Makers of cutting tools, implants and small turned parts need to measure form and roughness all round a part, on surfaces from polished to coarsely milled. Touching would mark the surface, and re-clamping for each side costs time and accuracy. They need a bench-top 3D optical profiler with a rotary stage: it holds the part once, then tilts and turns it under a microscope head.

It stands on an isolating table in a clean, dry laboratory at 10 to 35 °C. A controller beside it supplies all power, so no mains voltage may enter the instrument. The height is reset only when the size of part changes; measuring itself is motorised.

The maker is a precision machine shop with two fitters. All tooling together may cost €15,000.

| Need | Target or limit |
|---|---|
| Volume | 40 a year |
| Works cost, without controller and objectives | €40,000 at most |
| Part | up to 200 mm diameter and 2.5 kg |
| Part holding | the users' ER25 collets |
| Travel in both level directions | at least 130 mm |
| Rotation about the part's own axis | endless |
| Tilt of that axis | from 20° below level to upright |
| Reach of the focus | from the part's axis to 100 mm above it |
| Motorised focus travel | at least 35 mm, with a fine scan of at least 0.15 mm |
| Objectives on board | at least 5; M25 x 0.75, 60 mm from shoulder to focus |
| Space in use, all axes at their ends | 700 wide, 700 deep, 1000 mm high |
| Mass | 95 kg at most |
| Loss of power | neither the head nor the tilted part may sink |

**Design reasoning**

**What the part asks of the machine**

Coordinates: z up from the bench, y to the rear, optical axis at x = y = 0.

A 200 mm part must pass between the supports of its tilting cradle, so I set the cradle's arms 224 mm apart, 12 mm clear on each side. The part's top lies 100 mm over its axis, and the focus must reach both. Tilting the part upright swings everything behind the spindle downward, which sets the pivot's height. The loads are small: 25 N of part, about 115 N of head on its height drive and about 50 N of optics on the focus drive. Stiffness and play matter more than strength.

**Who moves, and what carries the head**

The part takes X, Y, tilt and rotation. The head moves only vertically, so no cross slides hang overhead.

| Choice | Taken | Alternative | Why it loses |
|---|---|---|---|
| Stand | arch astride the stage | plain rear column | The tilt drive reaches y = 212, plus 77 of travel. A column starts behind 289, where the arch carries the head from y = 210. |
| Stand material | cast aluminium | cast iron | Base and arch are estimated at 19 kg each. Iron is 2.7 times as heavy and adds over 60 kg, far past 95. |
| Focus reach | 110 mm by hand plus 40 by motor | one motor axis of 150 | For the same 100 mm of rail overlap, the roller guides grow from 120 to 175 mm. |
| XY stage | one frame, rails above and below | two stages stacked | Two 28 mm motors then lie over each other, and pivot, arch and head all rise. |
| Tilt drive | worm | direct motor | It needs current all the time to hold the cradle, and lets it fall when power fails. |

**A flat stage under a high pivot**

Both level axes fit between z = 50 and 114. The 320 mm rails carry blocks 35 long at ±65, which leaves (320 − 130 − 35)/2 = 77.5 mm each way; pins stop the travel at 77. A size 11 stepper of 0.1 N m, used at 0.7 of its torque on a 2 mm ball screw, pushes 0.07 x 2π x 0.9/0.002 = 198 N, rated at 195.

Each screw is held by a matched bearing pair at the motor end and floats at its tail. Over 190 mm and 15 K, steel and aluminium part by 11e-6 x 190 x 15 = 0.03 mm.

The trunnion plate's top lies at 124. The motor cap's rear corner swings on √(209² + 52²) = 215.4 mm. With the pivot at 342 it clears the plate by 2.6 mm.

**Tilting without play, turning without end**

The cradle runs in bearings on both sides. One side is fixed by an angular-contact pair, the other floats. A 72:1 worm drives it: 1.26 N m x 0.7 x 72 x 0.25 = 15.9 N m, rated at 15.8, against an estimated 9.6 for the level cradle and part. The single-start worm has a lead angle of atan(1/16) = 3.6°, under the friction angle of atan 0.17 = 9.6°, so it locks itself. Its carrier swings on a thin web, and a spring plunger presses the worm into the wheel to remove backlash.

The spindle has a frameless torque motor, with no gear to add play. Its stator and read head stay fixed in the cradle, so no wire turns with the spindle and no slip ring is needed.

**Six objectives over one spot**

The turret leans 20°, which lifts idle objectives away from the part. Seats on a 30 mm radius stand 30 mm apart, room for six 27 mm barrels. Seven would stand 2 x 30 x sin 25.7° = 26 mm apart and collide.

A piezo stage above the turret gives 0.2 mm of fine scan and moves only the nosepiece. A microdisplay projects the light pattern, so one head can work by confocal imaging, interferometry or focus variation without a spinning disc. Whether these cover everything from polished to coarsely milled surfaces is to be tested on samples. Four LEDs share one beam. A balance spring takes 20 to 32 N of the optics' weight, so the nut stays on one flank.

**Setting the head by hand**

A knob turns a 30:1 worm, and a 24-tooth pinion lifts the head's rack by π x 24/30 = 2.5 mm a turn. The worm holds the head by itself; a lever then clamps the dovetail for measuring. A slip clutch in the knob protects the teeth when someone turns against the clamp or a stop.

**Forty a year, with little tooling**

| Pieces | Material | Process and what it asks |
|---|---|---|
| Base, arch | aluminium A356 | full-mould casting from foam, no lasting pattern; ribs and round corners; mating faces, underside and holes machined |
| Plates, frame, cradle, slides, chassis | aluminium 6061 | milled, anodised; round pocket corners, both seats of the spindle's bearings bored in one set-up |
| Head cover, drive housing, shroud | polyurethane | vacuum-cast, painted; soft tools, whereas injection moulds would consume the tooling money |
| Shafts, worms, chuck, holder | 42CrMo4; spindle stainless 420 | turned; journals of the tilt and spindle bearings ground |
| Worm wheels | bronze | turned, throated teeth milled |
| Turret, rack, gib | brass C360 | turned or milled, gears hobbed |
| Flat covers, strips | aluminium 5052 | laser-cut |

Motors, screws, guides, bearings, encoders, camera, piezo stage, lenses, sockets and collets are bought.

**Building in units**

1. Join arch and base; add the height slide.
2. Build and wire the stage, then bolt it down through its centred plates.
3. Build the spindle into the cradle, thread its leads through the hollow tilt shaft, hang the cradle in the upright, add the worm drive, front support and plate, and bolt the trunnion on.
4. Assemble the optics clean, fit them to the head's back plate, wire and close the head, screw in the objectives and hang it.
5. Fit the holder; calibrate.

Stage, trunnion and head each have their own sockets, so two fitters can wire and test them apart.

**Check against the brief**

| Target | Verdict |
|---|---|
| 40 a year | processes suit it, with no hard tooling; the two fitters' hours are still to be worked out |
| €40,000; tooling €15,000 | open: both sums must be costed before release; foam patterns, soft moulds, laser-cut sheet and bought drives serve it |
| Part 200 mm, 2.5 kg | 200 mm met: 224 between arms; 2.5 kg met at a worm friction of 0.17, with an estimated 9.6 of 15.8 N m, and up to 36 mm off centre |
| ER25 | taper and nut thread met; the nut's concentric lip has to snap over the collet's head, to be tested |
| Travel 130 mm | met: 154 in X and Y, less in the poses named below |
| Endless rotation | met |
| Tilt −20° to 90° | axis travel met: −30° to 110°; clearance to the head depends on the other axes, see below |
| Focus 0 to 100 mm over the axis | met: −8 to +142 |
| Focus travel 35 and 0.15 mm | met: 40 and 0.2 |
| 5 objectives | met: 6, with M25 x 0.75 seats and the focus 60 mm from the shoulder |
| 700 x 700 x 1000 mm | open until the screen and brake named below are drawn: 635 x 625 x 903 at the ends of travel without them |
| 95 kg | open: estimated at 83, which leaves 12 for screen and brake; to be weighed with both |
| Nothing sinks without power | missed for an unbalanced part, whose heavy side sinks until the spindle has a brake; else met by the self-locking tilt worm, focus screw (efficiency 0.28, under the 0.5 at which it could run back) and height worm (3.6° like the tilt's), but for the piezo's 0.2 mm at most, which the buyer is asked to allow; to be tested under vibration |
| No mains voltage | met: 24 V supply, up to 100 V for the piezo |
| 10 to 35 °C | floating bearings allow for it; measuring drift to be tested |

Trade-offs I accept, but for the screen and the spindle's brake, which the model that follows lacks and which must be in it before release:

- With X centred and the head 9 mm above its lowest position, the cradle meets the head at −26°. An idle objective can also meet the upright when the focus is low and Y is forward. Only the controller's limits prevent both, so these must be worked out for all poses and tried before release.
- The 2.6 mm gap under the motor cap can trap a finger. The motor drives the corner with 15.8/0.215 = 73 N at rated torque, and the narrowing gap squeezes harder than that. A screen round the work space must cut the motors' power whenever it is open; its fit within 700 x 700 x 1000 mm has to be worked out and its switch tried.
- Without power the spindle turns freely, so an unbalanced part can roll about its own axis. With power, 0.9 N m holds 2.5 kg up to 36 mm off centre. A spring-applied brake on the spindle must hold at least as much without power. It may lengthen the motor cap, so the pivot's height, the cap's way past the arch and the tilt motor's load must be worked out again with it.
- If worm friction rises to 0.24, the tilt motor needs an estimated 0.8 of its 0.88 N m, and the brake's weight will take some of the rest. The friction has to be measured; if the sum with the brake then passes 0.88, a stronger motor must go in.
- The full height range takes 44 turns of the knob. At the top the dovetail overlaps by 79 of its 136 mm, and the clamp then works through its shoe as a lever.
- The cradle passes the arch by an estimated 3.6 mm, even with its rear corner cut back. That leaves out the casting tolerance of the arch's leg, which isn't machined there: it has to be added up, and the leg or the corner cut back further if it uses up the gap. The screen must keep hands out of this gap too.

design.py (build123d, millimetres) builds the pieces and their assembly, and ends with product, the parts list, where each made piece names the folder of its shop programs. Its other words: bodies: what moves as one, the first standing still; joins: how the copies of a body hold; joints: a tree, each at 0 in the pose drawn; stops: copies that meet at the end of a range; couples: gears, screws, belts and cables; springs: their two ends; order: each copy with the way it comes from, and how far; show: about six seconds of the product at work; bends: pressed aside as the other moves; carries: the load of its use; yearly: how many are made in a year; spec: the ratings, loads, sizes and flows of such a product; drives: what moves each axis; tools: tool points with their payload; unit: two parts of one bought reducer or screw; harnesses: wires and cables with their ends, holds and runs, cut to length. Part 1 of 7:

FILE: design.py
"""Five-axis 3D optical profiler: cast stand, height slide, XY stage, tilt and rotate trunnion, confocal head."""

import math
from functools import cache
from typing import NamedTuple

from build123d import *


# The optical axis is x = y = 0. A pair is a span (from, to) unless it is called a place.
RIGHT, LEFT, BACK, FRONT, UP, DOWN = (1, 0, 0), (-1, 0, 0), (0, 1, 0), (0, -1, 0), (0, 0, 1), (0, 0, -1)
FAR = 400  # a cut that runs right through
ALL = (-FAR, FAR)
SEAM = 0.3
EDGE = 0.5  # broken edge and lead-in
ROOT_R = 1  # inside corners of hardened pieces
PIN_FIT, RING_PRESS = 0.02, 0.015  # a dowel's hole is so much under or over; a bearing's N7 seat so much under
SLIP, DROP_IN = 0.02, 0.05  # a spigot is so much under its bore; the seat of a lens or motor so much over
REAM_STOCK, REAM_ROOM = 0.2, 1  # a blind reamed hole is drilled so much smaller and deeper
CORNER_R = 6.5  # of deep pockets
KEY_SLOT = 2  # for a screwdriver or ring key

# ---- Standard parts
PITCH = {2: 0.4, 2.5: 0.45, 3: 0.5, 4: 0.7, 5: 0.8, 6: 1, 8: 1.25, 10: 1.5}
CLEARANCE = {2: 2.4, 2.5: 2.9, 3: 3.4, 4: 4.5, 5: 5.5, 6: 6.6, 8: 9}
COUNTERBORE = {2: 4.4, 2.5: 5, 3: 6, 4: 8, 5: 10, 6: 11, 8: 14.5}
CAP_HEAD = {2: (3.8, 1.5), 2.5: (4.5, 2), 3: (5.5, 2.5), 4: (7, 3), 5: (8.5, 4), 6: (10, 5), 8: (13, 6)}  # head, key
BEARINGS = {696: (6, 15, 5), 698: (8, 19, 6), 6805: (25, 37, 7), 796: (6, 15, 5), 798: (8, 19, 6), 708: (8, 22, 7), 7805: (25, 37, 7)}
MATCHED = (796, 798, 708, 7805)  # angular contact, back to back: clamped face to face or on equal spacers, a pair has its ground-in preload
NIP = 0.1  # a pair stands so far out of its seat, so that the keeper clamps its outer rings
MAGNET_D, MAGNET_T = 10, 3
SUNK_HEAD = 6.72  # of a countersunk M3
KEEPER_T, LIP = 3, 2  # a bearing's keeper plate and the ring under its nut; the shoulder behind its outer ring
SOCKET_THREAD, SOCKET_PITCH, SOCKET_DEPTH = 16, 1.5, 12
SWITCH_L, SWITCH_W, SWITCH_H = 14, 20, 9
READER_L, READER_W, READER_H, READER_HOLES = 30, 10, 10.5, 22
SCALE_W, SCALE_T, READER_GAP = 8, 0.3, 0.5
BOARD_T, BOARD_R, BOARD_MARGIN, SPACER_H = 1.6, 2, 4.5, 5
MODULE, PRESSURE_ANGLE, BACKLASH = 1, 20, 0.08
WORM_D, WORM_L = 16, 20  # pitch diameter; one start, 3.6 degrees: it locks itself
WORM_LEAD = math.pi * MODULE
WHEEL_RIM = 1.5 * MODULE  # beside its throat a worm wheel stands so far over the pitch circle

# ---- Base
BASE_HALF, BASE_Y, BASE_Z, PAD_Z = 296, (-205, 334), (2, 49), 50
BASE_ROWS = [(BASE_Z[0], 4, 17, 66), (18, 0, 0, 80)]  # z, drawn in at sides and back, at the front, front corner
BASE_BACK_R, BASE_EDGE_R, CAST_R = 12, 3, 5
BASE_NOSE = (-62, 23)  # the top falls from this y to this z at the lip
BASE_RELIEF = [(-58, BASE_Z[0]), (-34, 8), (184, 8), (198, BASE_Z[0])]  # y, z between the front and rear pads
BASE_CELLS_X = [(-232, -110), (-100, -5), (5, 100), (110, 232)]
BASE_CELLS_Y = [((-166, -109), 25), ((-99, 27), 37), ((37, 172), 38), ((182, 316), 38)]  # with each row's ceiling
FOOT_D, FOOT_H = 40, 5
FOOT_AT = [(x, y) for x in (-262, 262) for y in (-105, 240)]

# ---- Arch
ARCH_ROWS = [  # outer x, z; inner x, z; front y, rear y; edge radius
    (293, 44, 266, 44, 53, 329, 9),
    (307, 113, 281, 113, 71, 314, 10),
    (317, 189, 291, 189, 94, 298, 10.5),
    (315, 257, 287, 257, 124, 280, 11),
    (303, 328, 274, 323, 152, 272, 13),
    (284, 397, 253, 386, 173, 276, 16),
    (256, 466, 215, 447, 195, 281, 19),
    (223, 536, 171, 493, 214, 284, 22),
    (172, 602, 124, 524, 226, 284, 22.5),
    (94, 641, 65, 538, 231, 282, 23),
    (0, 649, 0, 539, 231, 281, 23),
]
FORK = [(134, 38), (207, 237), (281, 38)]  # y, z of the window between the struts
FORK_R, FORK_EDGE_R = 9, 7
SOLE_X, SOLE_Y, SOLE_Z, SOLE_R = (252, BASE_HALF), (51, BASE_Y[1]), (27, BASE_Z[1]), 9
SOLE_BOLT_X, SOLE_BOLT_Y, SOLE_TOP_BOLT, SOLE_DOWEL_Y = 278, (98, 300), (267, 238), 180
CROWN_Y, CROWN_Z = (210, 242), (511, 650)

# ---- Height slide
SLIDE_HALF, SLIDE_Y, SLIDE_Z = 80, (151, CROWN_Y[0]), (514, 650)
HEIGHT_RANGE = (-9, 101)
CARRIAGE_HALF, CARRIAGE_Y, CARRIAGE_Z = 60, (136, 161.7), (470, 700)
DOVETAIL_NECK, DOVETAIL_Y, DOVETAIL_ANGLE, DOVETAIL_PLAY = 60, (162, 180), 60, 0.03
DOVETAIL_FLARE = (DOVETAIL_Y[1] - DOVETAIL_Y[0]) / math.tan(math.radians(DOVETAIL_ANGLE))
DOVETAIL_ROOT = DOVETAIL_NECK / 2 - DOVETAIL_PLAY - (DOVETAIL_Y[0] - CARRIAGE_Y[1]) / math.tan(math.radians(DOVETAIL_ANGLE))
GIB_T, GIB_W, GIB_MIDDLE = 5, 17, 11.8  # its middle lies so far up the flank
GIB_ROOM = round(GIB_T / math.sin(math.radians(DOVETAIL_ANGLE)) + SEAM, 1)
GIB_SCREW_TIP, GIB_SCREW_Z, GIB_SCREW_L, GIB_NUT_X = (-38.5, 170), (542, 582, 622), 25, -57
OIL_GROOVES, OIL_GROOVE_W = (-48, -24, 0, 24, 48), 2.5
KNOB_Y, KNOB_Z, KNOB_D, KNOB_X = 195, 614, 64, (81, 146)
KNOB_CAP_D, KNOB_CAP_T, KNOB_SHAFT_D = 43, 2, 10
KNOB_BORE, KNOB_HUB_X, KNOB_THREAD_X = 8, (91, 126), (128, 142.5)
CLUTCH_D, CLUTCH_T, CLUTCH_FLAT, CLUTCH_PLAY = 30, 3, 3, 0.1  # two plates on the worm's flat grip the knob's hub
DISC_SPRING_D, DISC_SPRING_BORE, DISC_SPRING_T, DISC_SPRING_H, DISC_SPRING_FREE = 16, 8.2, 0.6, 0.85, 1.05  # DIN 2093 B16, at 280 N
KNOB_BUSH_D, KNOB_FLANGE_D, KNOB_FLANGE_T, WORM_SHOULDER = 20, 40, 4, 14
WORM_END_PLAY = 0.3  # to the knob's bush; the head's weight takes it up
BUSH_BORE, BUSH_D, BUSH_L = 8, 12, 10
THRUST_D, THRUST_L, THRUST_WASHER = 16, 5, 1.5  # the ball thrust bearing onto which the head's weight pushes the worm
THRUST_X = -WORM_SHOULDER - THRUST_L
LIFT_WHEEL_TEETH, LIFT_PINION_TEETH, LIFT_WHEEL_W = 30, 24, 9
LIFT_Z = KNOB_Z - (WORM_D + LIFT_WHEEL_TEETH * MODULE) / 2
LIFT_R = LIFT_PINION_TEETH * MODULE / 2
LIFT_SHAFT_D, LIFT_BUSH_D, LIFT_HUB_D, LIFT_HUB_Y = 10, 14, 18, (190.1, 204)
LIFT_KEY, LIFT_KEYWAY = (3, 12, 1.8), 6.4  # keyed shaft 10: width, length and depth; the hub's keyway from the axis
CLIP_GROOVE, CLIP_D, CLIP_T = 7, 14, 0.9  # DIN 6799
CLIP_Y = LIFT_HUB_Y[1]
RACK_Y, RACK_BACK, RACK_GAPS = (168, 179), 9, (-35, 6)  # its back lies 9 behind the pitch line; first and last gap from the pinion
RACK_ENDS = (RACK_GAPS[0] - 0.5) * WORM_LEAD, (RACK_GAPS[1] + 0.5) * WORM_LEAD
WHEEL_ROOM_D, WHEEL_COVER_D, WHEEL_COVER_T = 36, 40, 4.5
HEIGHT_PIN, PULL_THREAD = (24, 537), (4, 6)  # x, z; the thread in its front end, by which it is drawn to free the carriage
LEVER_Y, LEVER_Z, LEVER_X = 174, 547, (88, 110)
LEVER_ROWS = [(3, 14.5, 11, 10), (20, 17, 10, 7), (38, 19, 10, 6), (49, 20, 10, 5.5), (52, 20, 6, 3)]  # along the handle, its middle from the hub's foot, width, thickness
CLAMP_TIP, CLAMP_THREAD, CLAMP_THREAD_L, CLAMP_TAPPED, CLAMP_RELIEF_D, CLAMP_RELIEF = 52, 8, 13, 15, 6, 3
CLAMP_HEAD_D, CLAMP_STEM_D, LEVER_NECK_D = 16, 9, 11
CLAMP_STUB_D, CLAMP_STUB_L = 6, 12  # the lever is pinned to the stub
CLAMP_OPEN = 30  # degrees, short of the knob
CLAMP_LUG_W, CLAMP_LUG_END, CLAMP_STOP_X, CLAMP_STOP_DROP = 9, 22.5, 72, 5  # opened, a lug under the head lies flat on the tip of a stop screw
CLAMP_BORE, O_RING_D, O_RING_CORD, O_RING_GROOVE = 16.5, 14, 1.5, (24, 26)  # the ring's drag keeps the open lever where it is left
CLAMP_DOG_D, CLAMP_DOG_L = 5.5, 9  # the screw's point, on which the shoe hangs
SHOE_T = 10  # the shoe lines the whole right flank
SHOE_ROOM = round(SHOE_T / math.sin(math.radians(DOVETAIL_ANGLE)), 2)
SHOE_BEVEL = SHOE_T / math.tan(math.radians(DOVETAIL_ANGLE))
NIPPLE_THREAD_L = 5.5

# ---- Screw drive, the same for X, Y and Z: z runs along the screw from the motor's face, y toward the driven plate
DRIVE_FLOOR, DRIVE_TOP, DRIVE_PLATE, DRIVE_HALF, MOTOR_BAY_W = -14.5, 14, 15, 22, 30
STEPPER_11 = dict(square=28, length=45, holes=23, thread=2.5, shaft=20)
STEPPER_23 = dict(square=56.4, length=56, holes=47.14, hole=5, flange=5, spigot=38.1, shaft=21, shaft_d=6.35)  # NEMA 23
MOTOR_SPIGOT, MOTOR_SHAFT_D, MOTOR_PLATE_T = 22, 5, 5
CHEEK_TOP, CHEEK_SCREW_Y, CHEEK_DOWEL_Y = 9, 4, -6  # two cheeks carry a motor's plate
DRIVE_CHEEK_X, DRIVE_CHEEK_Z, DRIVE_EAR = (15.5, DRIVE_HALF), (MOTOR_PLATE_T, 17), 19
DRIVE_TIE_Z, DRIVE_TIE_T = (9, 24), 3  # between the cheeks, under the coupling
DRIVE_FOOT_T, DRIVE_POST_HALF, DRIVE_BEARINGS, DRIVE_KEEPER = 8, 15, (39, 49), (27, 17, 12)  # the keeper's side, hole square and bore
COUPLING_D, COUPLING_L, COUPLING_AT = 16, 20, 11
SCREW_D, NUT_D, NUT_FLANGE_D, NUT_FLANGE_T, NUT_HOLES = 8, 14, 27, 4, 21
NUT_BRACKET_HALF, NUT_BRACKET_L, NUT_FIRST = 16, 14, 59
STOP_PIN_D, STOP_PIN_L, STOP_PIN_OUT, TAIL_L, TAIL_BEARING = 4, 12, 5, 10, 2
XY_TRAVEL, XY_LEAD = 154, 2
Z_RANGE, Z_LEAD = (-30, 10), 1
Z_TRAVEL = Z_RANGE[1] - Z_RANGE[0]
XY_THRUST, Z_THRUST = 195, 120  # rated, N

# ---- XY stage, y from the stage's middle
STAGE_Y, STAGE_HALF = -36, 175
BOTTOM_HALF, BOTTOM_Y, BOTTOM_Z = 168, (-85, 85), (PAD_Z, 58)
FRAME_Z, FRONT_BAR_W, FRONT_BAR_TOP = (59, 103.5), 10, 111
FRONT_HOLES, FRONT_HOLE_PITCH, FRONT_HOLE_Z, FRONT_HOLE_D, FRONT_HOLE_L = 7, 50, 104, 3.3, 7
TOP_Z = (104, 114)
RAIL_W, RAIL_H, RAIL_L, RAIL_PITCH = 12, 8, 320, 25  # mini rail 12
BLOCK_W, BLOCK_L, GUIDE_H, BLOCK_HOLES, BLOCK_AT = 27, 35, 13, (15, 20), 65  # mini block 12
RAIL_SCREWS_AT = (-125, -100, -25, 25, 100, 125)
X_RAILS_Y, Y_RAILS_X, CHANNEL_W, CHANNEL_L, DATUM_H = (-115, 100), (-140, 140), 28, 330, 2
X_DRIVE_AT, Y_DRIVE_AT = (-118, 145), (0, 82)  # places of the motors' faces
X_READER_AT, Y_READER_AT = (38, -142), (34, 0)
BAY_X, BAY_W, BAY_Y, BAY_ROOFS = 82, 72, (-92, 77), (5, 10)  # two, in the underside, for wiring and lightness; the right roof carries a board
BAY_COVER_W, BAY_COVER_Y, BAY_COVER_T, BAY_COVER_SEAT = 76, (-156, 122), 1.5, 3.5
BAY_COVER_HOLES = [(x, y) for x in (-26, 26) for y in (-104, 88)]
DUCT_X, DUCT_W, DUCT_DEPTH = 78, 14, 24
WIRE_DUCTS = [((-DUCT_X, -160), (-DUCT_X, 118)), ((DUCT_X, X_READER_AT[1]), (DUCT_X, 118)), ((Y_READER_AT[0], 20), (50, 36))]  # in the underside
READER_WINDOW = ((62, X_READER_AT[1]), WIRE_DUCTS[1][0])  # the X read head's cable bends down through it
TROUGH_Y, MOTOR_LEAD_ROOM = 113, 4  # the wall beside the X drive; beside its motor
SIDE_WIRE_D, SIDE_WIRE_Z = 10, 79  # a limit sensor's plug passes from the side strip into the right bay
STAGE_BOARD, STAGE_BOARD_AT = (58, 58), (80, -30)
STAGE_PLUGS = {"controller": (8, -20), "x reader": (-2, 21.5), "y reader": (-12, -21.5), "left limit": (-23, -6), "right limit": (-23, 6), "rear limit": (23, -6), "front limit": (23, 6)}  # places on the board
DRIVE_COVER_HALF, DRIVE_COVER_Y, DRIVE_COVER_T = 171, (117, 172), 3  # over the X drive and its wiring
DRIVE_COVER_HOLES = [(x, y) for x in (-147, 147) for y in (122, 167)]
STRIP_L, STRIP_H, STRIP_T, STRIP_R, STRIP_Z = 214, 27, 2, 3, 74
SLOT_L, SLOT_W, SWITCH_AT = 184, 3.4, 88
FRONT_SLOT_X, SIDE_SLOT_Y = -52, 9
SENSOR_L, SENSOR_AT = 12.5, 161  # a stage sensor reaches so far behind its strip; its Hall element lies so far from the stage's middle
X_MAGNET_D, X_MAGNET_L, X_MAGNET_GAP, MAGNET_SLOT_W = 4, 20, 6, 5.8  # two rods pass over the sensors, with 25 mT, in a slot too narrow for a finger
X_MAGNET_END = STRIP_Z + SWITCH_W / 2 + X_MAGNET_GAP
STAGE_BOLTS = [(x, y) for x in (-105, 105) for y in (-68, 68)]  # reached from above, through the centred stage
STAGE_SOCKETS_X, STAGE_SOCKET_Z = (137, 161), 89  # sensors and motors

# ---- Trunnion
PIVOT_Z = 342
B_RANGE, B_TORQUE = (-30, 110), 15.8  # rated, N m
PLATE_HALF, PLATE_Y, PLATE_Z, PLATE_R = 146, (-170, 160), (TOP_Z[1], 124), 10
PLATE_BOLTS = [(x, y) for x in (-45, 80) for y in (-40, 85)]
FOOT_DROP = PLATE_Z[1] - PIVOT_Z
SUPPORT_Y, SUPPORT_HALF, SUPPORT_KNEE, SUPPORT_R, SUPPORT_BEVEL = (-165, -130), 96, 18, 30, 4
INSET_BORDER, INSET_FOOT, INSET_T = 10, 30, 2
UPRIGHT_Y, UPRIGHT_X, UPRIGHT_TOP, UPRIGHT_SHOULDER_X, UPRIGHT_R, UPRIGHT_BEVEL = (129, 158), (-142, 146), 47, -64, 44, 5
UPRIGHT_KNEE, KNEE_R = 24, 80
UPRIGHT_BAY = ((-80, 118), (-172, -94), 19)  # x, z from the pivot, depth
MOTOR_RECESS = ((38, 139.5), (-81, -7), 14)  # likewise
HOUSING_Y, HOUSING_INSET, HOUSING_FOOT, HOUSING_TOP, HOUSING_R, HOUSING_WALL = (UPRIGHT_Y[1], 205), 4, 21, 41.5, 50, 2.5
HOUSING_SCREWS_AT = [(-118, -189), (104, -189), (-58, -10), (120, 6)]
POD_X, POD_Z, POD_Y, POD_WALL = (50, 140), (-174, -100), 212, 5
POD_SOCKET = (sum(POD_X) / 2, sum(POD_Z) / 2)
SIDE_SOCKET = (175, 171)  # y, z
ARM_Y, ARM_R, ARM_END, ARM_BEVEL = (112, 127), 30, -179, 3
BEAM_X, DRUM_R, DRUM_BLEND, DRUM_BEVEL = (-188, -140), 71, 55, 4
ARM_SMALL_SCREWS, ARM_BIG_SCREW, ARM_HOLE = [(-170, -20), (-170, 20)], (-148, 0), (-112, 0)
REAR_ARM_END, REAR_CORNER_Y = -169, 85  # the cradle's rear corner is cut back from this y, so that it passes the arch's left leg
REAR_SMALL_SCREWS = [(-163, -22), (-163, 22)]
ARM_DOWELS = [(-152, -21), (-152, 21)]  # blind in arm and beam, they keep both pivots in line
CABLE_WAY, CABLE_WAY_W = (-157, -13), 6  # where the A lines leave the beam
LEAD_ROOM_W, CAP_LEAD_ROOM, CAP_LEAD_AT = 12, 10, (40, CABLE_WAY[1])  # in beam and cap, where they pass the stator
WAY_SLOT_L, SHAFT_NOTCH = 12, 5  # a slot through the arm and a notch in the shaft's spigot give them room to bend
WAY_COVER_START, WAY_COVER_W, WAY_COVER_T = 24, 10, 1  # along the cable way
PIVOT_D, PIVOT_SPIGOT, PIVOT_SCREW_R, PIVOT_BORE, IDLER_GAP = 25, 6, 8, 8, -SUPPORT_Y[1] - ARM_Y[1]
B_STOP_R, B_STOP_D = 23.5, 6
PAIR_L, RETAINER_D, RETAINER_CIRCLE = 24, 56, 44.5  # two 7805 with their spacers
B_BEARINGS_Y = (UPRIGHT_Y[0] + LIP, UPRIGHT_Y[0] + LIP + PAIR_L)
INNER_SHOULDER, OUTER_SHOULDER = 28.5, 33  # what bears on a 7805's rings
B_WHEEL_TEETH, B_WHEEL_W, B_WHEEL_BORE, B_WHEEL_HUB, B_WORM_Y = 72, 9, 20, 34, 173.5
B_WORM_BACKLASH = -BACKLASH  # its thread fills the wheel's gaps, into which it is sprung
B_WORM_DROP = (WORM_D + B_WHEEL_TEETH * MODULE) / 2
B_WHEEL_END = B_WORM_Y + B_WHEEL_W / 2
B_THREAD_Y = (B_WHEEL_END - 1, B_WHEEL_END + 7)
B_KEY, B_KEY_Y, B_KEYWAY = (6, 20, 3.5), 166, 12.8  # keyed shaft 20: width, length and depth; the hub's keyway from the axis
B_FIXED_X, B_FLOATING_X, B_POSTS_X, B_MOTOR_X = (27, 41), (-32, -26), [(-35, -25), (25, 41)], 82  # two 708 take the worm's thrust, a 698 floats
B_WORM_NECK, B_WORM_THREAD_X, B_WORM_STUB_D = 11, (43.5, 49.5), 6
B_COUPLING_D, B_COUPLING_X = 20, (50.5, 74.5)
B_WORM_GROOVES = [(7.4, (-27, -26)), (7.4, (27, 28)), (6.5, (40.5, 43.5))]  # diameter, x: beside both ground journals, and behind the thread
B_POST_TOP, B_BAR_Z, B_CARRIER_HALF, B_WAIST_X, WORM_KEEPER = 14, (-21, -11), 14.5, 30, (31, 21, 19)  # from the worm's middle
B_HINGE_T, B_SLOT_W, B_ANCHOR_W, B_ANCHOR_END = 1.5, 9, 14, 27  # a slot parts the worm's carrier from its anchor, but for a web that bends
B_HINGE_X = B_POSTS_X[0][0] - B_SLOT_W / 2
B_ANCHOR = (B_POSTS_X[0][0] - B_SLOT_W - B_ANCHOR_W / 2, B_BAR_Z[0] - B_SLOT_W - B_ANCHOR_W / 2)  # x of its upright leg, z of its level one
B_PLUNGER, B_PLUNGER_X = dict(d=10, length=23, ball=6, out=0.3), 18  # set to 0.3 of its stroke, it presses with 95 N, the worm with 105
B_CHEEK_X, B_CHEEK_Z, B_PLATE_T = (46, 60), (20, 32), 8
B_LEG_L = B_MOTOR_X - B_CHEEK_X[1]
B_RING_D, B_RING_Y, B_RING_SHOULDER = 50, (159.5, 167.5), 40
B_READER_ANGLE, READER_BLOCK_T = 30, 12
B_MAGNET_R, B_SWITCH_R, B_MAGNET_LAG = 27, 33, 3  # at each stop a magnet stands so many degrees short of the sensor
LOOP_START, LOOP_END = (27, 230), (5, -186)  # radius and angle of the cable's clamp on the wheel; x, z of that on the upright
TRUNNION_BOARD, TRUNNION_BOARD_AT = (100, 60), (-10, -134)
POWER_LAMP, LIGHT_PIPE_D, LIGHT_PIPE_L = (13.5, 9), 3, 57  # its place on the board
TRUNNION_PLUGS = {"controller": (41, -9), "a reader": (41, 12), "b limit": (-14.5, -20), "b reader": (-28, -20)}  # places on the board

# ---- A axis, x from the pivot
A_RECESS_D, A_RECESS_X, A_FLANGE_D, A_FLANGE_X = 98, -145, 88, (-144, -137)
A_BEARINGS_X = (A_RECESS_X - LIP - PAIR_L, A_RECESS_X - LIP)  # the same pair, spacers and retainer as on B
STATOR_D, STATOR_X, ROTOR_D, ROTOR_X = 76, (-190, -175), 46, (-191, A_BEARINGS_X[0])
A_DISC_D, A_DISC_X, A_END = 60, (-195, ROTOR_X[0]), -202
A_THREAD_X, A_PITCH = (A_END, A_DISC_X[0] + 2), 1.5
A_CAP_D, A_CAP_X, A_CAP_WALL, A_CAP_CIRCLE = 108, (-209, BEAM_X[0]), 3, 96
CHUCK_D, CHUCK_X, CHUCK_CIRCLE, CHUCK_SPIGOT, CHUCK_SPIGOT_L = 72, (A_FLANGE_X[1], -107), 54, 30, 2
PALLET_W, PALLET_T, PALLET_TURN = 54, 10, 45  # the holder's square foot stands on a corner
HOLDER_PILOT, HOLDER_PILOT_L, HOLDER_PIN_R = 20, 10, 18
DRAWBAR_D, DRAWBAR_L, DRAWBAR_NECK_D, DRAWBAR_NECK, DRAWBAR_FLATS = 16, 16, 11, (-9, -3), 14  # from the end of the holder's pilot
DRAWBAR_CONE = (DRAWBAR_D - DRAWBAR_NECK_D) / 2
DRAWBAR_THREAD, DRAWBAR_THREAD_Z, DRAWBAR_RELIEF_D, DRAWBAR_BORE = 8, (2, 14), 6.2, 16.5
CHUCK_SCREW_D, CHUCK_SCREW_L, CHUCK_SCREW_TIP = 8, 25, 2  # its 90 degree point bears on the drawbar's cone and pulls the holder home
ER_MOUTH, ER_DEPTH, ER_THREAD, ER_PITCH, ER_ANGLE, ER_MOUTH_X = 25, 29, 32, 1.5, 8, -48.7  # ER25 chuck
HOLDER_L, HOLDER_THREAD_L, HOLDER_RELIEF, HOLDER_ROOM, HOLDER_TAPPED = ER_MOUTH_X - CHUCK_X[1], 14, 4, 45, 7
HOLDER_FLATS, HOLDER_FLATS_Z = 27, (HOLDER_L - 34, HOLDER_L - 22)  # for a spanner
CHUCK_SEAT_L, CHUCK_ROOM, CHUCK_FUNNEL = HOLDER_PILOT_L + EDGE, (19.8, 11.5), 3  # the ground seat; the turned bore and its depth; the cone that leads the drawbar on
ER_NUT_D, ER_NUT_X, ER_LIP_D, ER_LIP, ER_NUT_RELIEF = 42, (-57, -37), 25.2, (-7.6, -5.6), 2.5
ER_HEAD_D, ER_HEAD_Z, ER_GROOVE_D, ER_GROOVE = 25.8, -5, 27, (ER_LIP[1], -4.5)
SAMPLE_D, SAMPLE_X = 10, (-70, 3)

# ---- Head, h from its underside
HEAD_Z, HEAD_HALF, HEAD_Y, HEAD_NOSE, COVER_WALL = 466, 96.5, (-93, CARRIAGE_Y[0]), 83, 3
HEAD_LEAN = [(-10, -0.5), (170, 15), (350, 43)]  # h, how far the nose has leant back
HEAD_ROOF, ROOF_R, HEM_R = [(-70, 340), (46, 316), (150, 284)], 9, 2  # y, h
PANEL_EDGE = [(-19, -2), (-11.5, 66), (-2, 136), (8, 193), (16, 218), (26, 237), (42, 250), (64, 256)]  # y, h
PANEL_T, PANEL_RIB, PANEL_LEAN, PANEL_BEVEL = 3, 9, 8, 1.5
RECESS, RECESS_DEPTH, VENT = 13, 1, 4.5
PANEL_RECESSES = [(22, 22), (46, 22), (54, 43), (2, 58), (26, 58), (24, 81), (83, 98), (47, 114), (18, 121), (95, 118), (46, 136), (60, 154), (78, 168), (32, 182), (77, 197), (50, 210), (76, 220), (110, 226), (116, 204)]
PANEL_VENTS = [(7, 18), (8, 38), (23, 39), (35, 39), (39, 53), (48, 60), (67, 61), (77, 60), (7, 73), (46, 77), (58, 81), (82, 77), (94, 77), (11, 93), (37, 93), (47, 91), (56, 97), (69, 89), (96, 89),
               (108, 92), (116, 88), (19, 104), (68, 106), (114, 108), (33, 120), (61, 130), (29, 154), (41, 157), (29, 165), (49, 176), (64, 171), (65, 186), (93, 187), (113, 190), (46, 198), (101, 197), (96, 213), (85, 234), (95, 229), (120, 240)]
FLOOR_T, BACK_Y, BACK_TOP = 6, (124, HEAD_Y[1]), 284.5
INNER_HALF = HEAD_HALF - COVER_WALL
COVER_BOSSES, COVER_LUGS_X, COVER_LUG_H = [(0, -84), (-71, -53), (71, -53)], (-45, 45), 275
INSERT_D, INSERT_HOLE, INSERT_L = 4, 4.2, 6  # knurled, and set in epoxy, as the cast resin does not melt
HEAD_SOCKETS = {"motor": (24, 259), "signals": (48, 259), "camera": (72, 259), "piezo": (72, 232), "video": (72, 205)}  # x, h
HEAD_BOARD, HEAD_BOARD_AT = (54, 76), (-55, 224)
HEAD_PLUGS = {"controller": (21, -4), "led board": (0, 31), "z reader": (-10, -31), "lower limit": (13.5, -31), "upper limit": (3.5, -31)}  # places on the board
LEAD_GROOVE_X, LEAD_GROOVE_H, LEAD_GROOVE_W, LEAD_GROOVE_DEPTH = -23.5, (70, 130), 7, 5  # it takes two sensors' leads past the Z screw's tail block

# ---- Z stage and optics
Z_MOTOR_Z = 695
Z_SCREW_Y = BACK_Y[0] + DRIVE_FLOOR
ROLLER_W, ROLLER_H, ROLLER_L, ROLLER_X, ROLLER_HOLES, ROLLER_OFFSET = 11, 11, 120, 54, (-40, 0, 40), 6.5  # crossed-roller guide, size 4
ROLLER_THREAD, ROLLER_HOLE_D, ROLLER_GRIP = 5, 4.3, 6.8  # a rail is held by M5 in its threads, or by M4 through their cores
Z_SHOULDER_W, Z_SHOULDER_H = 4.5, 7  # on the carriage, behind both moving rails
LEDGE_W, LEDGE_H = 8, 10  # on the back plate: the left one is the guide's datum, the right one holds a preload screw beside each rail screw
LEDGE_X = ROLLER_X + ROLLER_W
Z_PLATE_Y, Z_PLATE_Z, Z_RIB_X = (Z_SCREW_Y - DRIVE_PLATE - 10, Z_SCREW_Y - DRIVE_PLATE), (506, 636), (25, ROLLER_X - EDGE)
Z_RIB_Y = BACK_Y[0] - ROLLER_H - SEAM
Z_MIDDLE = sum(Z_PLATE_Z) / 2
Z_FIXED = Z_MIDDLE + sum(Z_RANGE) / 2
Z_SCALE_X, Z_SWITCH_X, Z_MAGNET_Z = 31, -30, 551
SPRING_X, SPRING_Y, SPRING_Z, POST_NECK = 73, 104, (516, 646), 3
SPRING_D, SPRING_WIRE, SPRING_COILS = 15, 1.2, 26.25  # it carries 20 to 32 of the optics' 49 N, so the nut stays on one flank
CHASSIS_HALF, CHASSIS_Y, CHASSIS_Z = 38, (-38, Z_PLATE_Y[0]), (Z_PLATE_Z[0], 560)
BEAM_Z, LIGHT_D, CUBE, LAMP_Y = 533, 20, 25, 55
SEAT_BORE, SEAT_FLOOR, SEAT_D, SEAT_FLANGE_D, SEAT_FLANGE_T, SEAT_CIRCLE = 36, -16, 30, 50, 4, 43  # a cube goes in from the right, on its seat
SEAT_HOLLOW = (22, -21.5)  # diameter and floor
SEAT_NEST, SEAT_SWING = 1, 5  # the depth of the square nest that centres the cube; degrees that the slots give each way
LENS_D, LENS_T = 25, 8
BARREL_D, BARREL_Y, BARREL_SET_Y = 30, (19, 37), 32
TRAP_L, TRAP_FLANGE_D, TRAP_FLANGE_T, TRAP_CIRCLE = 20, 44, 3, 37
DISPLAY_W, DISPLAY_H, DISPLAY_HOLES, DISPLAY_Y = 24, 42, 35, 79
TUBE_D, TUBE_FLANGE_D, TUBE_FLANGE_T, TUBE_CIRCLE, TUBE_L = 36, 54, 6, 44, 80
SLEEVE_D, SLEEVE_COLLAR_D, SLEEVE_H, SLEEVE_SET_H, FOCUS_RANGE = 26, 32, (58, 90), 72, 5  # from the chassis; the camera stands on the sleeve
RING_THREAD, RING_PITCH, RING_T, RING_RELIEF = 27, 0.5, 4, (4.5, 6)
C_MOUNT, C_MOUNT_PITCH, C_MOUNT_L, C_MOUNT_RELIEF = 25.4, 0.794, 4, 1.3
LAMP_HALF, LAMP_H, LAMP_FOOT_HALF, LAMP_FOOT_T, LAMP_PORTS = 18, 112, 30, 6, (32, 62, 92)
MIRROR_L, MIRROR_W, MIRROR_T = 32, 24, 2
CELL_T, COLLECTOR_D, COLLECTOR_EDGE, COLLECTOR_T = 14, 18, 2, 8  # a cell holds each LED in the focus of its own lens, so the mirrors lie in parallel light
LAMP_COVER_H, LAMP_COVER_HOLES, LAMP_COVER_T = (9, LAMP_H), (15, 107), 1
SINK_W, SINK_H, SINK_BASE, SINK_HOLES = 28, 15, 4, 29
LED_BASE_T, LED_PADS, LED_NOTCH, LED_NOTCH_Y = 1.6, [(-6.3, 5), (-4, 7)], 4, 6  # an LED's wires leave its cell through a notch
LED_BOARD, LED_BOARD_H = (36, 94), 58
LED_PLUGS = {"head board": (13, -26), "display": (13.5, 27), "motor": (-13.5, 31), "index": (0, 42), "led 1": (-13.5, 17), "led 2": (-13.5, -14), "led 3": (-13.5, -25), "led 4": (0, -42),
             "trigger": (-14, 0)}
PIEZO_W, PIEZO_Z, PIEZO_HOLES, PIEZO_PLATFORM, PIEZO_RANGE = 72, (482, CHASSIS_Z[0]), 62, 52, (-0.1, 0.1)

# ---- Nosepiece: its own z runs up the leaning axis from the circle of the objectives' shoulders
NOSE_TILT, NOSE_CIRCLE_R, SHOULDER_Z, NOSE_PLACES = 20, 30, 433, 6
OBJECTIVE_THREAD, OBJECTIVE_PITCH, OBJECTIVE_D, PARFOCAL = 25, 0.75, 27, 60  # M25 x 0.75
SEAT_BORES = [(OBJECTIVE_D + 1, (-4, 0)), (OBJECTIVE_THREAD, (0, 6)), (OBJECTIVE_THREAD - OBJECTIVE_PITCH, (6, 7.5)), (LIGHT_D - 2, (7.5, 22))]  # shoulder, thread, core, light
WORKING_DISTANCE = {"5X": 23.5, "10X": 17.5, "100X": 12, "50X": 11, "20X": 19, "10X Mirau": 7.4}  # in their order round the turret
TURRET_R, TURRET_GEAR, TURRET_TEETH, TURRET_PINION_TEETH = 42.5, (8, 14), 88, 18
TURRET_CENTRES = (TURRET_TEETH + TURRET_PINION_TEETH) * MODULE / 2
TURRET_BEARINGS, STUD_RELIEF, STUD_THREAD = (-2, 14), (4.6, 17), (19, 28)
TURRET_SPACER_D, TURRET_SPACER_BORE = 11, 8.1
INDEX_R, INDEX_D, INDEX_T = 30, 4, 2  # a magnet for each place; the first has its other pole up
INDEX_PLACE = (-INDEX_R, 0)
INDEX_WAY_Y, INDEX_WAY_W, INDEX_WAY_DEPTH = 15.5, 6, 4  # the sensor's wires run out under the piezo scanner
DETENT_R, NOTCH_D, NOTCH_DEPTH, VEE_DIP = 38, 3, 1.2, 0.65  # the blade's vee seats on both edges of a notch
BLADE_L, BLADE_W, BLADE_T, BLADE_BEND_R, BLADE_SEAT = 31, 6, 0.4, 1.6, 18.5
BLADE_DROP, BLADE_TIP = BLADE_SEAT - TURRET_GEAR[1] + VEE_DIP - BLADE_T + (BLADE_BEND_R + BLADE_T / 2) * (math.sqrt(2) - 1), 4
BLADE_HOLES, BLADE_CLAMPED, BLADE_ROOM = (3, 8), 10.5, 1.5  # from its root; beyond its seat it has room to lift
BLADE_FREE = 12  # degrees that it is bent further than it sits, so that it presses into the notch
NOSE_FACE, NOSE_TOP, NOSE_R, NOSE_FRONT_Y = 14.5, 480, 45, -8
NOSE_SCREWS_AT = [(x, y) for x in (-20, 20) for y in (-12, 12)]
GEARMOTOR_D, GEARMOTOR_L, GEARMOTOR_AT, GEARMOTOR_SHAFT_D = 16, 34, 18, 3
GEARMOTOR_SHAFT_L, GEARMOTOR_FLAT, GEARMOTOR_FLAT_L = 21.9, 1, 7  # D shaft 3 x 2.5; its flat from the axis
SHROUD_ROWS = [(410, 53, 66, 8), (474, 60.5, 79, 2.5), (504, 60.5, 79, 2.5)]  # z, half width, half depth, y of the middle
SHROUD_WALL, SHROUD_RIM, SHROUD_EDGE_R = 2.2, 5.3, 4
SHROUD_RIB_W, SHROUD_GRIP = 9, 12
SHROUD_FRONT_Z, SHROUD_SIDE_Z = 467.5, 464  # of its screws
SLIDER_ANGLE, SLIDER_Z, SLIDER_W, SLIDER_T, SLIDER_END, SLIDER_BEVEL = -45, 458.5, 24, 8, 64, 2.5  # the blank in the slot for a contrast prism
WINDOW_W, WINDOW_Z, WINDOW_R = 25, (451, 463), 3  # in the shroud, with room for a fingernail under the blank
SLIDER_PLAY, SLIDER_ROOM_D, SLIDER_SLOT_END, NAIL_GROOVE = 0.4, 26, 4, (59, 62.5)
SLIDER_SLANT = 13  # its end follows the shroud, 3 proud of it, and still passes the head's floor
PLUNGER_X, PLUNGER_D, PLUNGER_L, PLUNGER_BALL, PLUNGER_STROKE = 32, 4, 12, 2.5, 0.8
DIMPLE_R = 1.1  # of the 90 degree seat for the ball

# ---- Wiring and what holds it
READER_CABLE_D, USB_D, VIDEO_D, COAX_D, PAIR_D = 2.4, 4, 3, 1.7, 1.6
READER_LEAD_H, MOTOR_LEAD_BACK = 3.5, 6  # a read head's cable leaves so far over its foot, a stepper's wires so far from its rear end
SIGNAL_POLES, MOTOR_POLES = [(10, 14), (6, 8), (2, 2)], [(8, 8)]  # a socket's rings of contacts: diameter, count
VIDEO_LEAD_X, CAMERA_H, CAMERA_PORT_H, TRIGGER_AT = 7, 48, 4, (-6, 11)
CAMERA_HALF, CAMERA_FIXING_H = 14.5, 40
TIE_MOUNT_W, TIE_MOUNT_H = 12.5, 3.2
P_CLIP_W, P_CLIP_T, P_CLIP_REACH, CLIP_POST_H = 8, 1.2, 7.5, 16
CLIP_SCREW_L = (8, 25, 40)  # through no, one or two posts
BRACKET_T, BRACKET_BEND_R, BRACKET_FOOT, BRACKET_HOLES = 3, 4, 22, [(-16, 17), (-16, 38)]  # x and z from the web's outer face and lower edge
BRACKET_X, BRACKET_Z, BRACKET_CLIPS_Y = 52.8, 655, 78
BRACKET_WEB = [(-53, 0, 3), (-53, 69, 3), (-39, 69, 3), (-15, 45, 3)]  # y, z
TRUNNION_EARTH, HEAD_EARTH, EARTH_WASHER_T = (28, 154), (35, 741), 0.4  # x, z; a serrated washer cuts through the anodising

# ---- The nets on the boards' plugs, from pin 1
ENCODER = {axis: [f"{axis}_{line}" for line in "ABZ"] for axis in "XYZAB"}
PAIRS = {axis: [f"{line}_{side}" for line in lines for side in "PN"] for axis, lines in ENCODER.items()}  # RS-422
READER_PINS = {axis: ["SENSOR_5V", "GND", *lines, "GND"] for axis, lines in ENCODER.items()}  # the last takes the screen
LIGHT_LINES = ["DIM1", "DIM2", "DIM3", "DIM4", "TURN_LEFT", "TURN_RIGHT", "INDEX", "SDA", "SCL", "SYNC"]  # from the controller to the LED board
STAGE_PINS = ["+5V", "GND", "LEFT_LIMIT", "RIGHT_LIMIT", *PAIRS["X"], *PAIRS["Y"], "FRONT_LIMIT", "REAR_LIMIT"]
TRUNNION_PINS = ["+24V", "GND", "B_LIMIT", "GND", *PAIRS["A"], *PAIRS["B"]]
HEAD_PINS = ["+24V", "GND", *LIGHT_LINES, *PAIRS["Z"], "UPPER_LIMIT", "LOWER_LIMIT"]


# ======== Places
def facing(point, z_way, x_way=None):
    """A place whose z points along z_way."""
    return Plane(point, x_dir=x_way or (BACK if z_way[0] else RIGHT), z_dir=z_way).location


def polar(r, degrees):
    return r * math.cos(math.radians(degrees)), r * math.sin(math.radians(degrees))


def about(middle, width):
    return middle - width / 2, middle + width / 2


def both(half):
    return -half, half


def size(span):
    return span[1] - span[0]


def less(span, origin):
    return span[0] - origin, span[1] - origin


def on_a(x, way=RIGHT):
    return facing((x, 0, PIVOT_Z), way)


def on_spindle(x):
    return on_a(x) * Rot(0, 0, PALLET_TURN)


def on_b(y, way=BACK):
    return facing((0, y, PIVOT_Z), way)


def on_worm(x, way=RIGHT):
    return facing((x, B_WORM_Y, PIVOT_Z - B_WORM_DROP), way, UP)


def on_knob(x):
    return facing((x, KNOB_Y, KNOB_Z), RIGHT, DOWN)


def on_lift(y, x_way=UP):
    return facing((0, y, LIFT_Z), BACK, x_way)


def board_holes(board):
    return [(x, y) for x in both(board[0] / 2 - BOARD_MARGIN) for y in both(board[1] / 2 - BOARD_MARGIN)]


class Drive(NamedTuple):
    """One screw drive: where it lies, its travel, and how much of it the nut has run."""

    place: Location
    travel: float
    run: float

    def at(self, z):
        return self.place * Pos(0, 0, z)

    @property
    def nut(self):
        return NUT_FIRST + self.run

    @property
    def tail(self):
        return NUT_FIRST + NUT_BRACKET_L + self.travel + STOP_PIN_D + EDGE

    @property
    def stops(self):
        ends = NUT_FIRST - STOP_PIN_D / 2, NUT_FIRST + NUT_BRACKET_L + self.travel + STOP_PIN_D / 2
        return [(0, DRIVE_FLOOR, z) for z in ends]


class Clip(NamedTuple):
    """A screw-on cable clamp on its posts. Its place lies on the face that carries it, under the eye, with x along the cable and the screw toward -y."""

    place: Location
    d: float = 4
    posts: int = 1

    @property
    def piece(self):
        return "P-clip" if self.d == 4 else f"P-clip {self.d}"

    def level(self, posts):
        return self.place * Pos(0, -P_CLIP_REACH, posts * CLIP_POST_H)

    @property
    def eye(self):
        return self.place * Pos(0, 0, self.posts * CLIP_POST_H + P_CLIP_T + self.d / 2)


ARCH_AT = Pos(0, 0, 0)
SLIDE_AT = Pos(0, DOVETAIL_Y[0], SLIDE_Z[0])
STAGE_AT = Pos(0, STAGE_Y, 0)
BOTTOM_AT, FRAME_AT, TOP_AT = (STAGE_AT * Pos(0, 0, z[0]) for z in (BOTTOM_Z, FRAME_Z, TOP_Z))
PLATE_AT = Pos(0, 0, PLATE_Z[0])
SUPPORT_AT, UPRIGHT_AT, HOUSING_AT = (Pos(0, y[0], PIVOT_Z) for y in (SUPPORT_Y, UPRIGHT_Y, HOUSING_Y))
FRONT_ARM_AT, REAR_ARM_AT = Pos(0, -ARM_Y[1], PIVOT_Z), Pos(0, ARM_Y[0], PIVOT_Z)
BEAM_AT = Pos(BEAM_X[1], 0, PIVOT_Z)
CHUCK_AT, HOLDER_AT, DRAWBAR_AT = (on_spindle(x) for x in (*CHUCK_X, CHUCK_X[1] - HOLDER_PILOT_L))
CHUCK_SCREW_AT = DRAWBAR_AT * facing(((DRAWBAR_NECK_D + CHUCK_SCREW_TIP) / 2, 0, DRAWBAR_NECK[0]), RIGHT)
WORM_BRACKET_AT = Pos(0, B_WORM_Y, PIVOT_Z - B_WORM_DROP)
HEAD_AT, BACK_AT = Pos(0, 0, HEAD_Z), Pos(0, BACK_Y[0], HEAD_Z)
PANEL_AT = [Pos(x, 0, HEAD_Z) for x in both(INNER_HALF)]
Z_PLATE_AT, CHASSIS_AT = Pos(0, Z_PLATE_Y[0], Z_PLATE_Z[0]), Pos(0, 0, CHASSIS_Z[0])
TUBE_AT, LAMP_AT = Pos(0, 0, CHASSIS_Z[1]), Pos(0, LAMP_Y, CHASSIS_Z[1])
NOSE_BODY_AT = Pos(0, 0, NOSE_TOP)
NOSE_AT = Pos(0, 0, SHOULDER_Z) * Rot(NOSE_TILT, 0, 0) * Pos(0, NOSE_CIRCLE_R, 0)
SEATS = [Rot(0, 0, 360 / NOSE_PLACES * k) * Pos(0, -NOSE_CIRCLE_R, 0) * Rot(-NOSE_TILT, 0, 0) for k in range(NOSE_PLACES)]
INDEX_MAGNETS = [polar(INDEX_R, 180 + 360 / NOSE_PLACES * k) for k in range(NOSE_PLACES)]
BLADE_AT = NOSE_AT * Pos(DETENT_R, 0, BLADE_SEAT)
SLIDER_AT = Pos(0, 0, SLIDER_Z) * Rot(0, 0, SLIDER_ANGLE)
PLUNGER_AT = SLIDER_AT * Pos(PLUNGER_X, 0, (SLIDER_T + SLIDER_PLAY) / 2)
FRONT_RIBS = [Rot(0, 0, angle) * Pos(NOSE_R, 0, SHROUD_FRONT_Z) for angle in (SLIDER_ANGLE, 180 - SLIDER_ANGLE)]
SIDE_RIBS = [Pos(0, NOSE_FRONT_Y) * Rot(0, 0, angle) * Pos(NOSE_R, 0, SHROUD_SIDE_Z) for angle in (0, 180)]
GEARMOTOR_SET_AT = NOSE_AT * facing((0, -TURRET_CENTRES - GEARMOTOR_D / 2 - 8, GEARMOTOR_AT + 8), FRONT)

X_DRIVE = Drive(STAGE_AT * facing((*X_DRIVE_AT, TOP_Z[0] - DRIVE_PLATE), RIGHT, BACK), XY_TRAVEL, XY_TRAVEL / 2)
Y_DRIVE = Drive(STAGE_AT * facing((*Y_DRIVE_AT, BOTTOM_Z[1] + DRIVE_PLATE), FRONT, LEFT), XY_TRAVEL, XY_TRAVEL / 2)
Z_DRIVE = Drive(facing((0, Z_SCREW_Y, Z_MOTOR_Z), DOWN, RIGHT), Z_TRAVEL, Z_RANGE[1])
DRIVES = [X_DRIVE, Y_DRIVE, Z_DRIVE]
X_RAILS = [STAGE_AT * Pos(0, y, TOP_Z[0] - GUIDE_H) for y in X_RAILS_Y]
Y_RAILS = [STAGE_AT * facing((x, 0, BOTTOM_Z[1] + GUIDE_H), DOWN, BACK) for x in Y_RAILS_X]
X_BLOCKS, Y_BLOCKS = ([rail * Pos(x, 0, 0) for rail in rails for x in both(BLOCK_AT)] for rails in (X_RAILS, Y_RAILS))
STRIPS = [STAGE_AT * facing((FRONT_SLOT_X, STRIP_T - STAGE_HALF, STRIP_Z), FRONT), STAGE_AT * facing((STAGE_HALF - STRIP_T, SIDE_SLOT_Y, STRIP_Z), RIGHT)]
STAGE_SWITCHES = [strip * Pos(x, 0, 0) for strip in STRIPS for x in both(SWITCH_AT)]
READER_ROOM = READER_H + READER_GAP + SCALE_T
X_READER = STAGE_AT * Pos(*X_READER_AT, TOP_Z[0] - READER_ROOM)
Y_READER = STAGE_AT * facing((*Y_READER_AT, BOTTOM_Z[1] + READER_ROOM), DOWN, BACK)

Z_READER = facing((Z_SCALE_X, BACK_Y[0], Z_FIXED), FRONT, UP)
A_READER = on_a(A_CAP_X[0] + A_CAP_WALL) * Pos(0, A_DISC_D / 2 - READER_W / 2, 0)
READER_BLOCK_AT = on_b(UPRIGHT_Y[1]) * Rot(0, 0, -B_READER_ANGLE) * Pos(B_RING_D / 2 + READER_GAP + READER_H, 0, 0)
B_READER = READER_BLOCK_AT * facing((0, 0, sum(B_RING_Y) / 2 - UPRIGHT_Y[1]), LEFT)
READERS = [X_READER, Y_READER, Z_READER, A_READER, B_READER]
OVER_READER = Pos(0, 0, READER_H + READER_GAP)
Z_SWITCHES = [facing((Z_SWITCH_X, BACK_Y[0], Z_MAGNET_Z + sum(Z_RANGE) / 2 + z), FRONT) for z in both((Z_TRAVEL + MAGNET_D) / 2)]
B_SWITCH = facing((-B_SWITCH_R, UPRIGHT_Y[1], PIVOT_Z), BACK)
# At each end of an axis the edge of a magnet has come close to the middle of its sensor, which has switched shortly before.
X_MAGNETS = [STAGE_AT * Pos(FRONT_SLOT_X + x, -SENSOR_AT, X_MAGNET_END) for x in both(SWITCH_AT - (XY_TRAVEL + X_MAGNET_D) / 2)]
Y_MAGNETS = [STAGE_AT * Pos(SENSOR_AT, SIDE_SLOT_Y + y, BOTTOM_Z[1] - MAGNET_T) for y in both(SWITCH_AT - (XY_TRAVEL + MAGNET_D) / 2)]
Z_MAGNET = facing((-Z_SCALE_X, Z_RIB_Y, Z_MAGNET_Z), FRONT)
B_MAGNETS = [on_b(B_WORM_Y - B_WHEEL_W / 2) * Pos(*polar(B_MAGNET_R, 180 + end + lag), 0) for end, lag in zip(B_RANGE, both(B_MAGNET_LAG))]
B_WHEEL_AT = facing((0, B_WORM_Y, PIVOT_Z), BACK, UP)
B_PLUNGER_AT = WORM_BRACKET_AT * facing((B_PLUNGER_X, 0, B_BAR_Z[0] - B_PLUNGER["out"]), DOWN)
B_KEY_AT = Pos(0, B_KEY_Y, PIVOT_Z + B_WHEEL_BORE / 2 - B_KEY[2])
LIFT_KEY_AT = Pos(0, sum(LIFT_HUB_Y) / 2, LIFT_Z + LIFT_SHAFT_D / 2 - LIFT_KEY[2])
BAY_COVERS = [FRAME_AT * Pos(x, 0, BAY_COVER_SEAT - BAY_COVER_T) for x in both(BAY_X)]
DRIVE_COVER_AT = STAGE_AT * Pos(0, 0, FRAME_Z[1] - DRIVE_COVER_T)
DRIVE_KEEPERS = [drive.at(DRIVE_BEARINGS[0]) * Rot(180, 0, 0) for drive in DRIVES]
WORM_KEEPER_AT, B_MOTOR_AT = on_worm(B_FIXED_X[1]), on_worm(B_MOTOR_X, LEFT)
RETAINERS = [on_b(B_BEARINGS_Y[1]), on_a(A_BEARINGS_X[0], LEFT)]
PAIR_SPACERS = [retainer * Pos(0, 0, BEARINGS[7805][2] - PAIR_L) for retainer in RETAINERS]
CLAMP_AT, LEVER_AT = (facing((x, LEVER_Y, LEVER_Z), RIGHT) for x in (CLAMP_TIP, LEVER_X[0]))
NIPPLE_AT = Pos(0, KNOB_Y, SLIDE_Z[1])
GIB_AT = Pos(-DOVETAIL_NECK / 2, DOVETAIL_Y[0], sum(SLIDE_Z) / 2) * Rot(0, 0, 90 - DOVETAIL_ANGLE) * facing((0, GIB_MIDDLE, 0), LEFT, UP)
SHOE_AT = Pos(DOVETAIL_NECK / 2 - DOVETAIL_PLAY, DOVETAIL_Y[0], sum(SLIDE_Z) / 2) * Rot(0, 0, DOVETAIL_ANGLE - 90) * facing((0, GIB_MIDDLE, 0), RIGHT, DOWN)
GIB_SCREWS = [facing((GIB_SCREW_TIP[0] - GIB_SCREW_L, GIB_SCREW_TIP[1], z), LEFT) for z in GIB_SCREW_Z]
GIB_NUTS = [facing((GIB_NUT_X, GIB_SCREW_TIP[1], z), LEFT) for z in GIB_SCREW_Z]
CLUTCH_PLATES = [on_knob(KNOB_HUB_X[0] - CLUTCH_T), on_knob(KNOB_HUB_X[1])]
KNOB_NUT_AT = on_knob(KNOB_HUB_X[1] + CLUTCH_T + 2 * DISC_SPRING_H)
DISC_SPRINGS = [on_knob(KNOB_HUB_X[1] + CLUTCH_T), KNOB_NUT_AT * Rot(180, 0, 0)]
POD_PORT, SIDE_PORT = facing((POD_SOCKET[0], POD_Y, PIVOT_Z + POD_SOCKET[1]), BACK), facing((UPRIGHT_X[1] - HOUSING_INSET, *SIDE_SOCKET), RIGHT)
HEAD_PORTS = {name: facing((x, BACK_Y[1], HEAD_Z + h), BACK) for name, (x, h) in HEAD_SOCKETS.items()}
STAGE_PORTS = [facing((x, STAGE_Y + STAGE_HALF, STAGE_SOCKET_Z), BACK) for x in STAGE_SOCKETS_X]
TRUNNION_BOARD_SEAT = facing((TRUNNION_BOARD_AT[0], UPRIGHT_Y[1] - UPRIGHT_BAY[2], PIVOT_Z + TRUNNION_BOARD_AT[1]), BACK)
LIGHT_PIPE_AT = TRUNNION_BOARD_SEAT * Pos(*POWER_LAMP, UPRIGHT_BAY[2] + size(HOUSING_Y))
HEAD_BOARD_SEAT = facing((HEAD_BOARD_AT[0], BACK_Y[0], HEAD_Z + HEAD_BOARD_AT[1]), FRONT)
LED_BOARD_SEAT = LAMP_AT * facing((-LAMP_HALF, 0, LED_BOARD_H), LEFT)
STAGE_BOARD_SEAT = STAGE_AT * facing((*STAGE_BOARD_AT, FRAME_Z[1] - BAY_ROOFS[1]), DOWN)
BOARDS = [(TRUNNION_BOARD, TRUNNION_BOARD_SEAT), (HEAD_BOARD, HEAD_BOARD_SEAT), (LED_BOARD, LED_BOARD_SEAT), (STAGE_BOARD, STAGE_BOARD_SEAT)]
ON_SPACERS = Pos(0, 0, SPACER_H)
CELLS = [*[LAMP_AT * facing((LAMP_HALF, 0, h), RIGHT) for h in LAMP_PORTS], LAMP_AT * Pos(0, 0, LAMP_H)]  # white, blue, green, red
SINKS = [cell * Pos(0, 0, CELL_T) for cell in CELLS]
MIRRORS = [LAMP_AT * Pos(0, 0, h) * Rot(0, -45, 0) for h in LAMP_PORTS]
LAMP_COVER_AT = LAMP_AT * facing((0, -LAMP_HALF, 0), FRONT)
CUBE_SEATS = [facing((CHASSIS_HALF, y, BEAM_Z), RIGHT) for y in (0, LAMP_Y)]
BARREL_AT, TRAP_AT = facing((0, BARREL_Y[0], BEAM_Z), BACK), facing((0, CHASSIS_Y[0], BEAM_Z), FRONT)
BARREL_SET_AT = facing((-BARREL_D / 2 - 20, BARREL_SET_Y, BEAM_Z), LEFT)
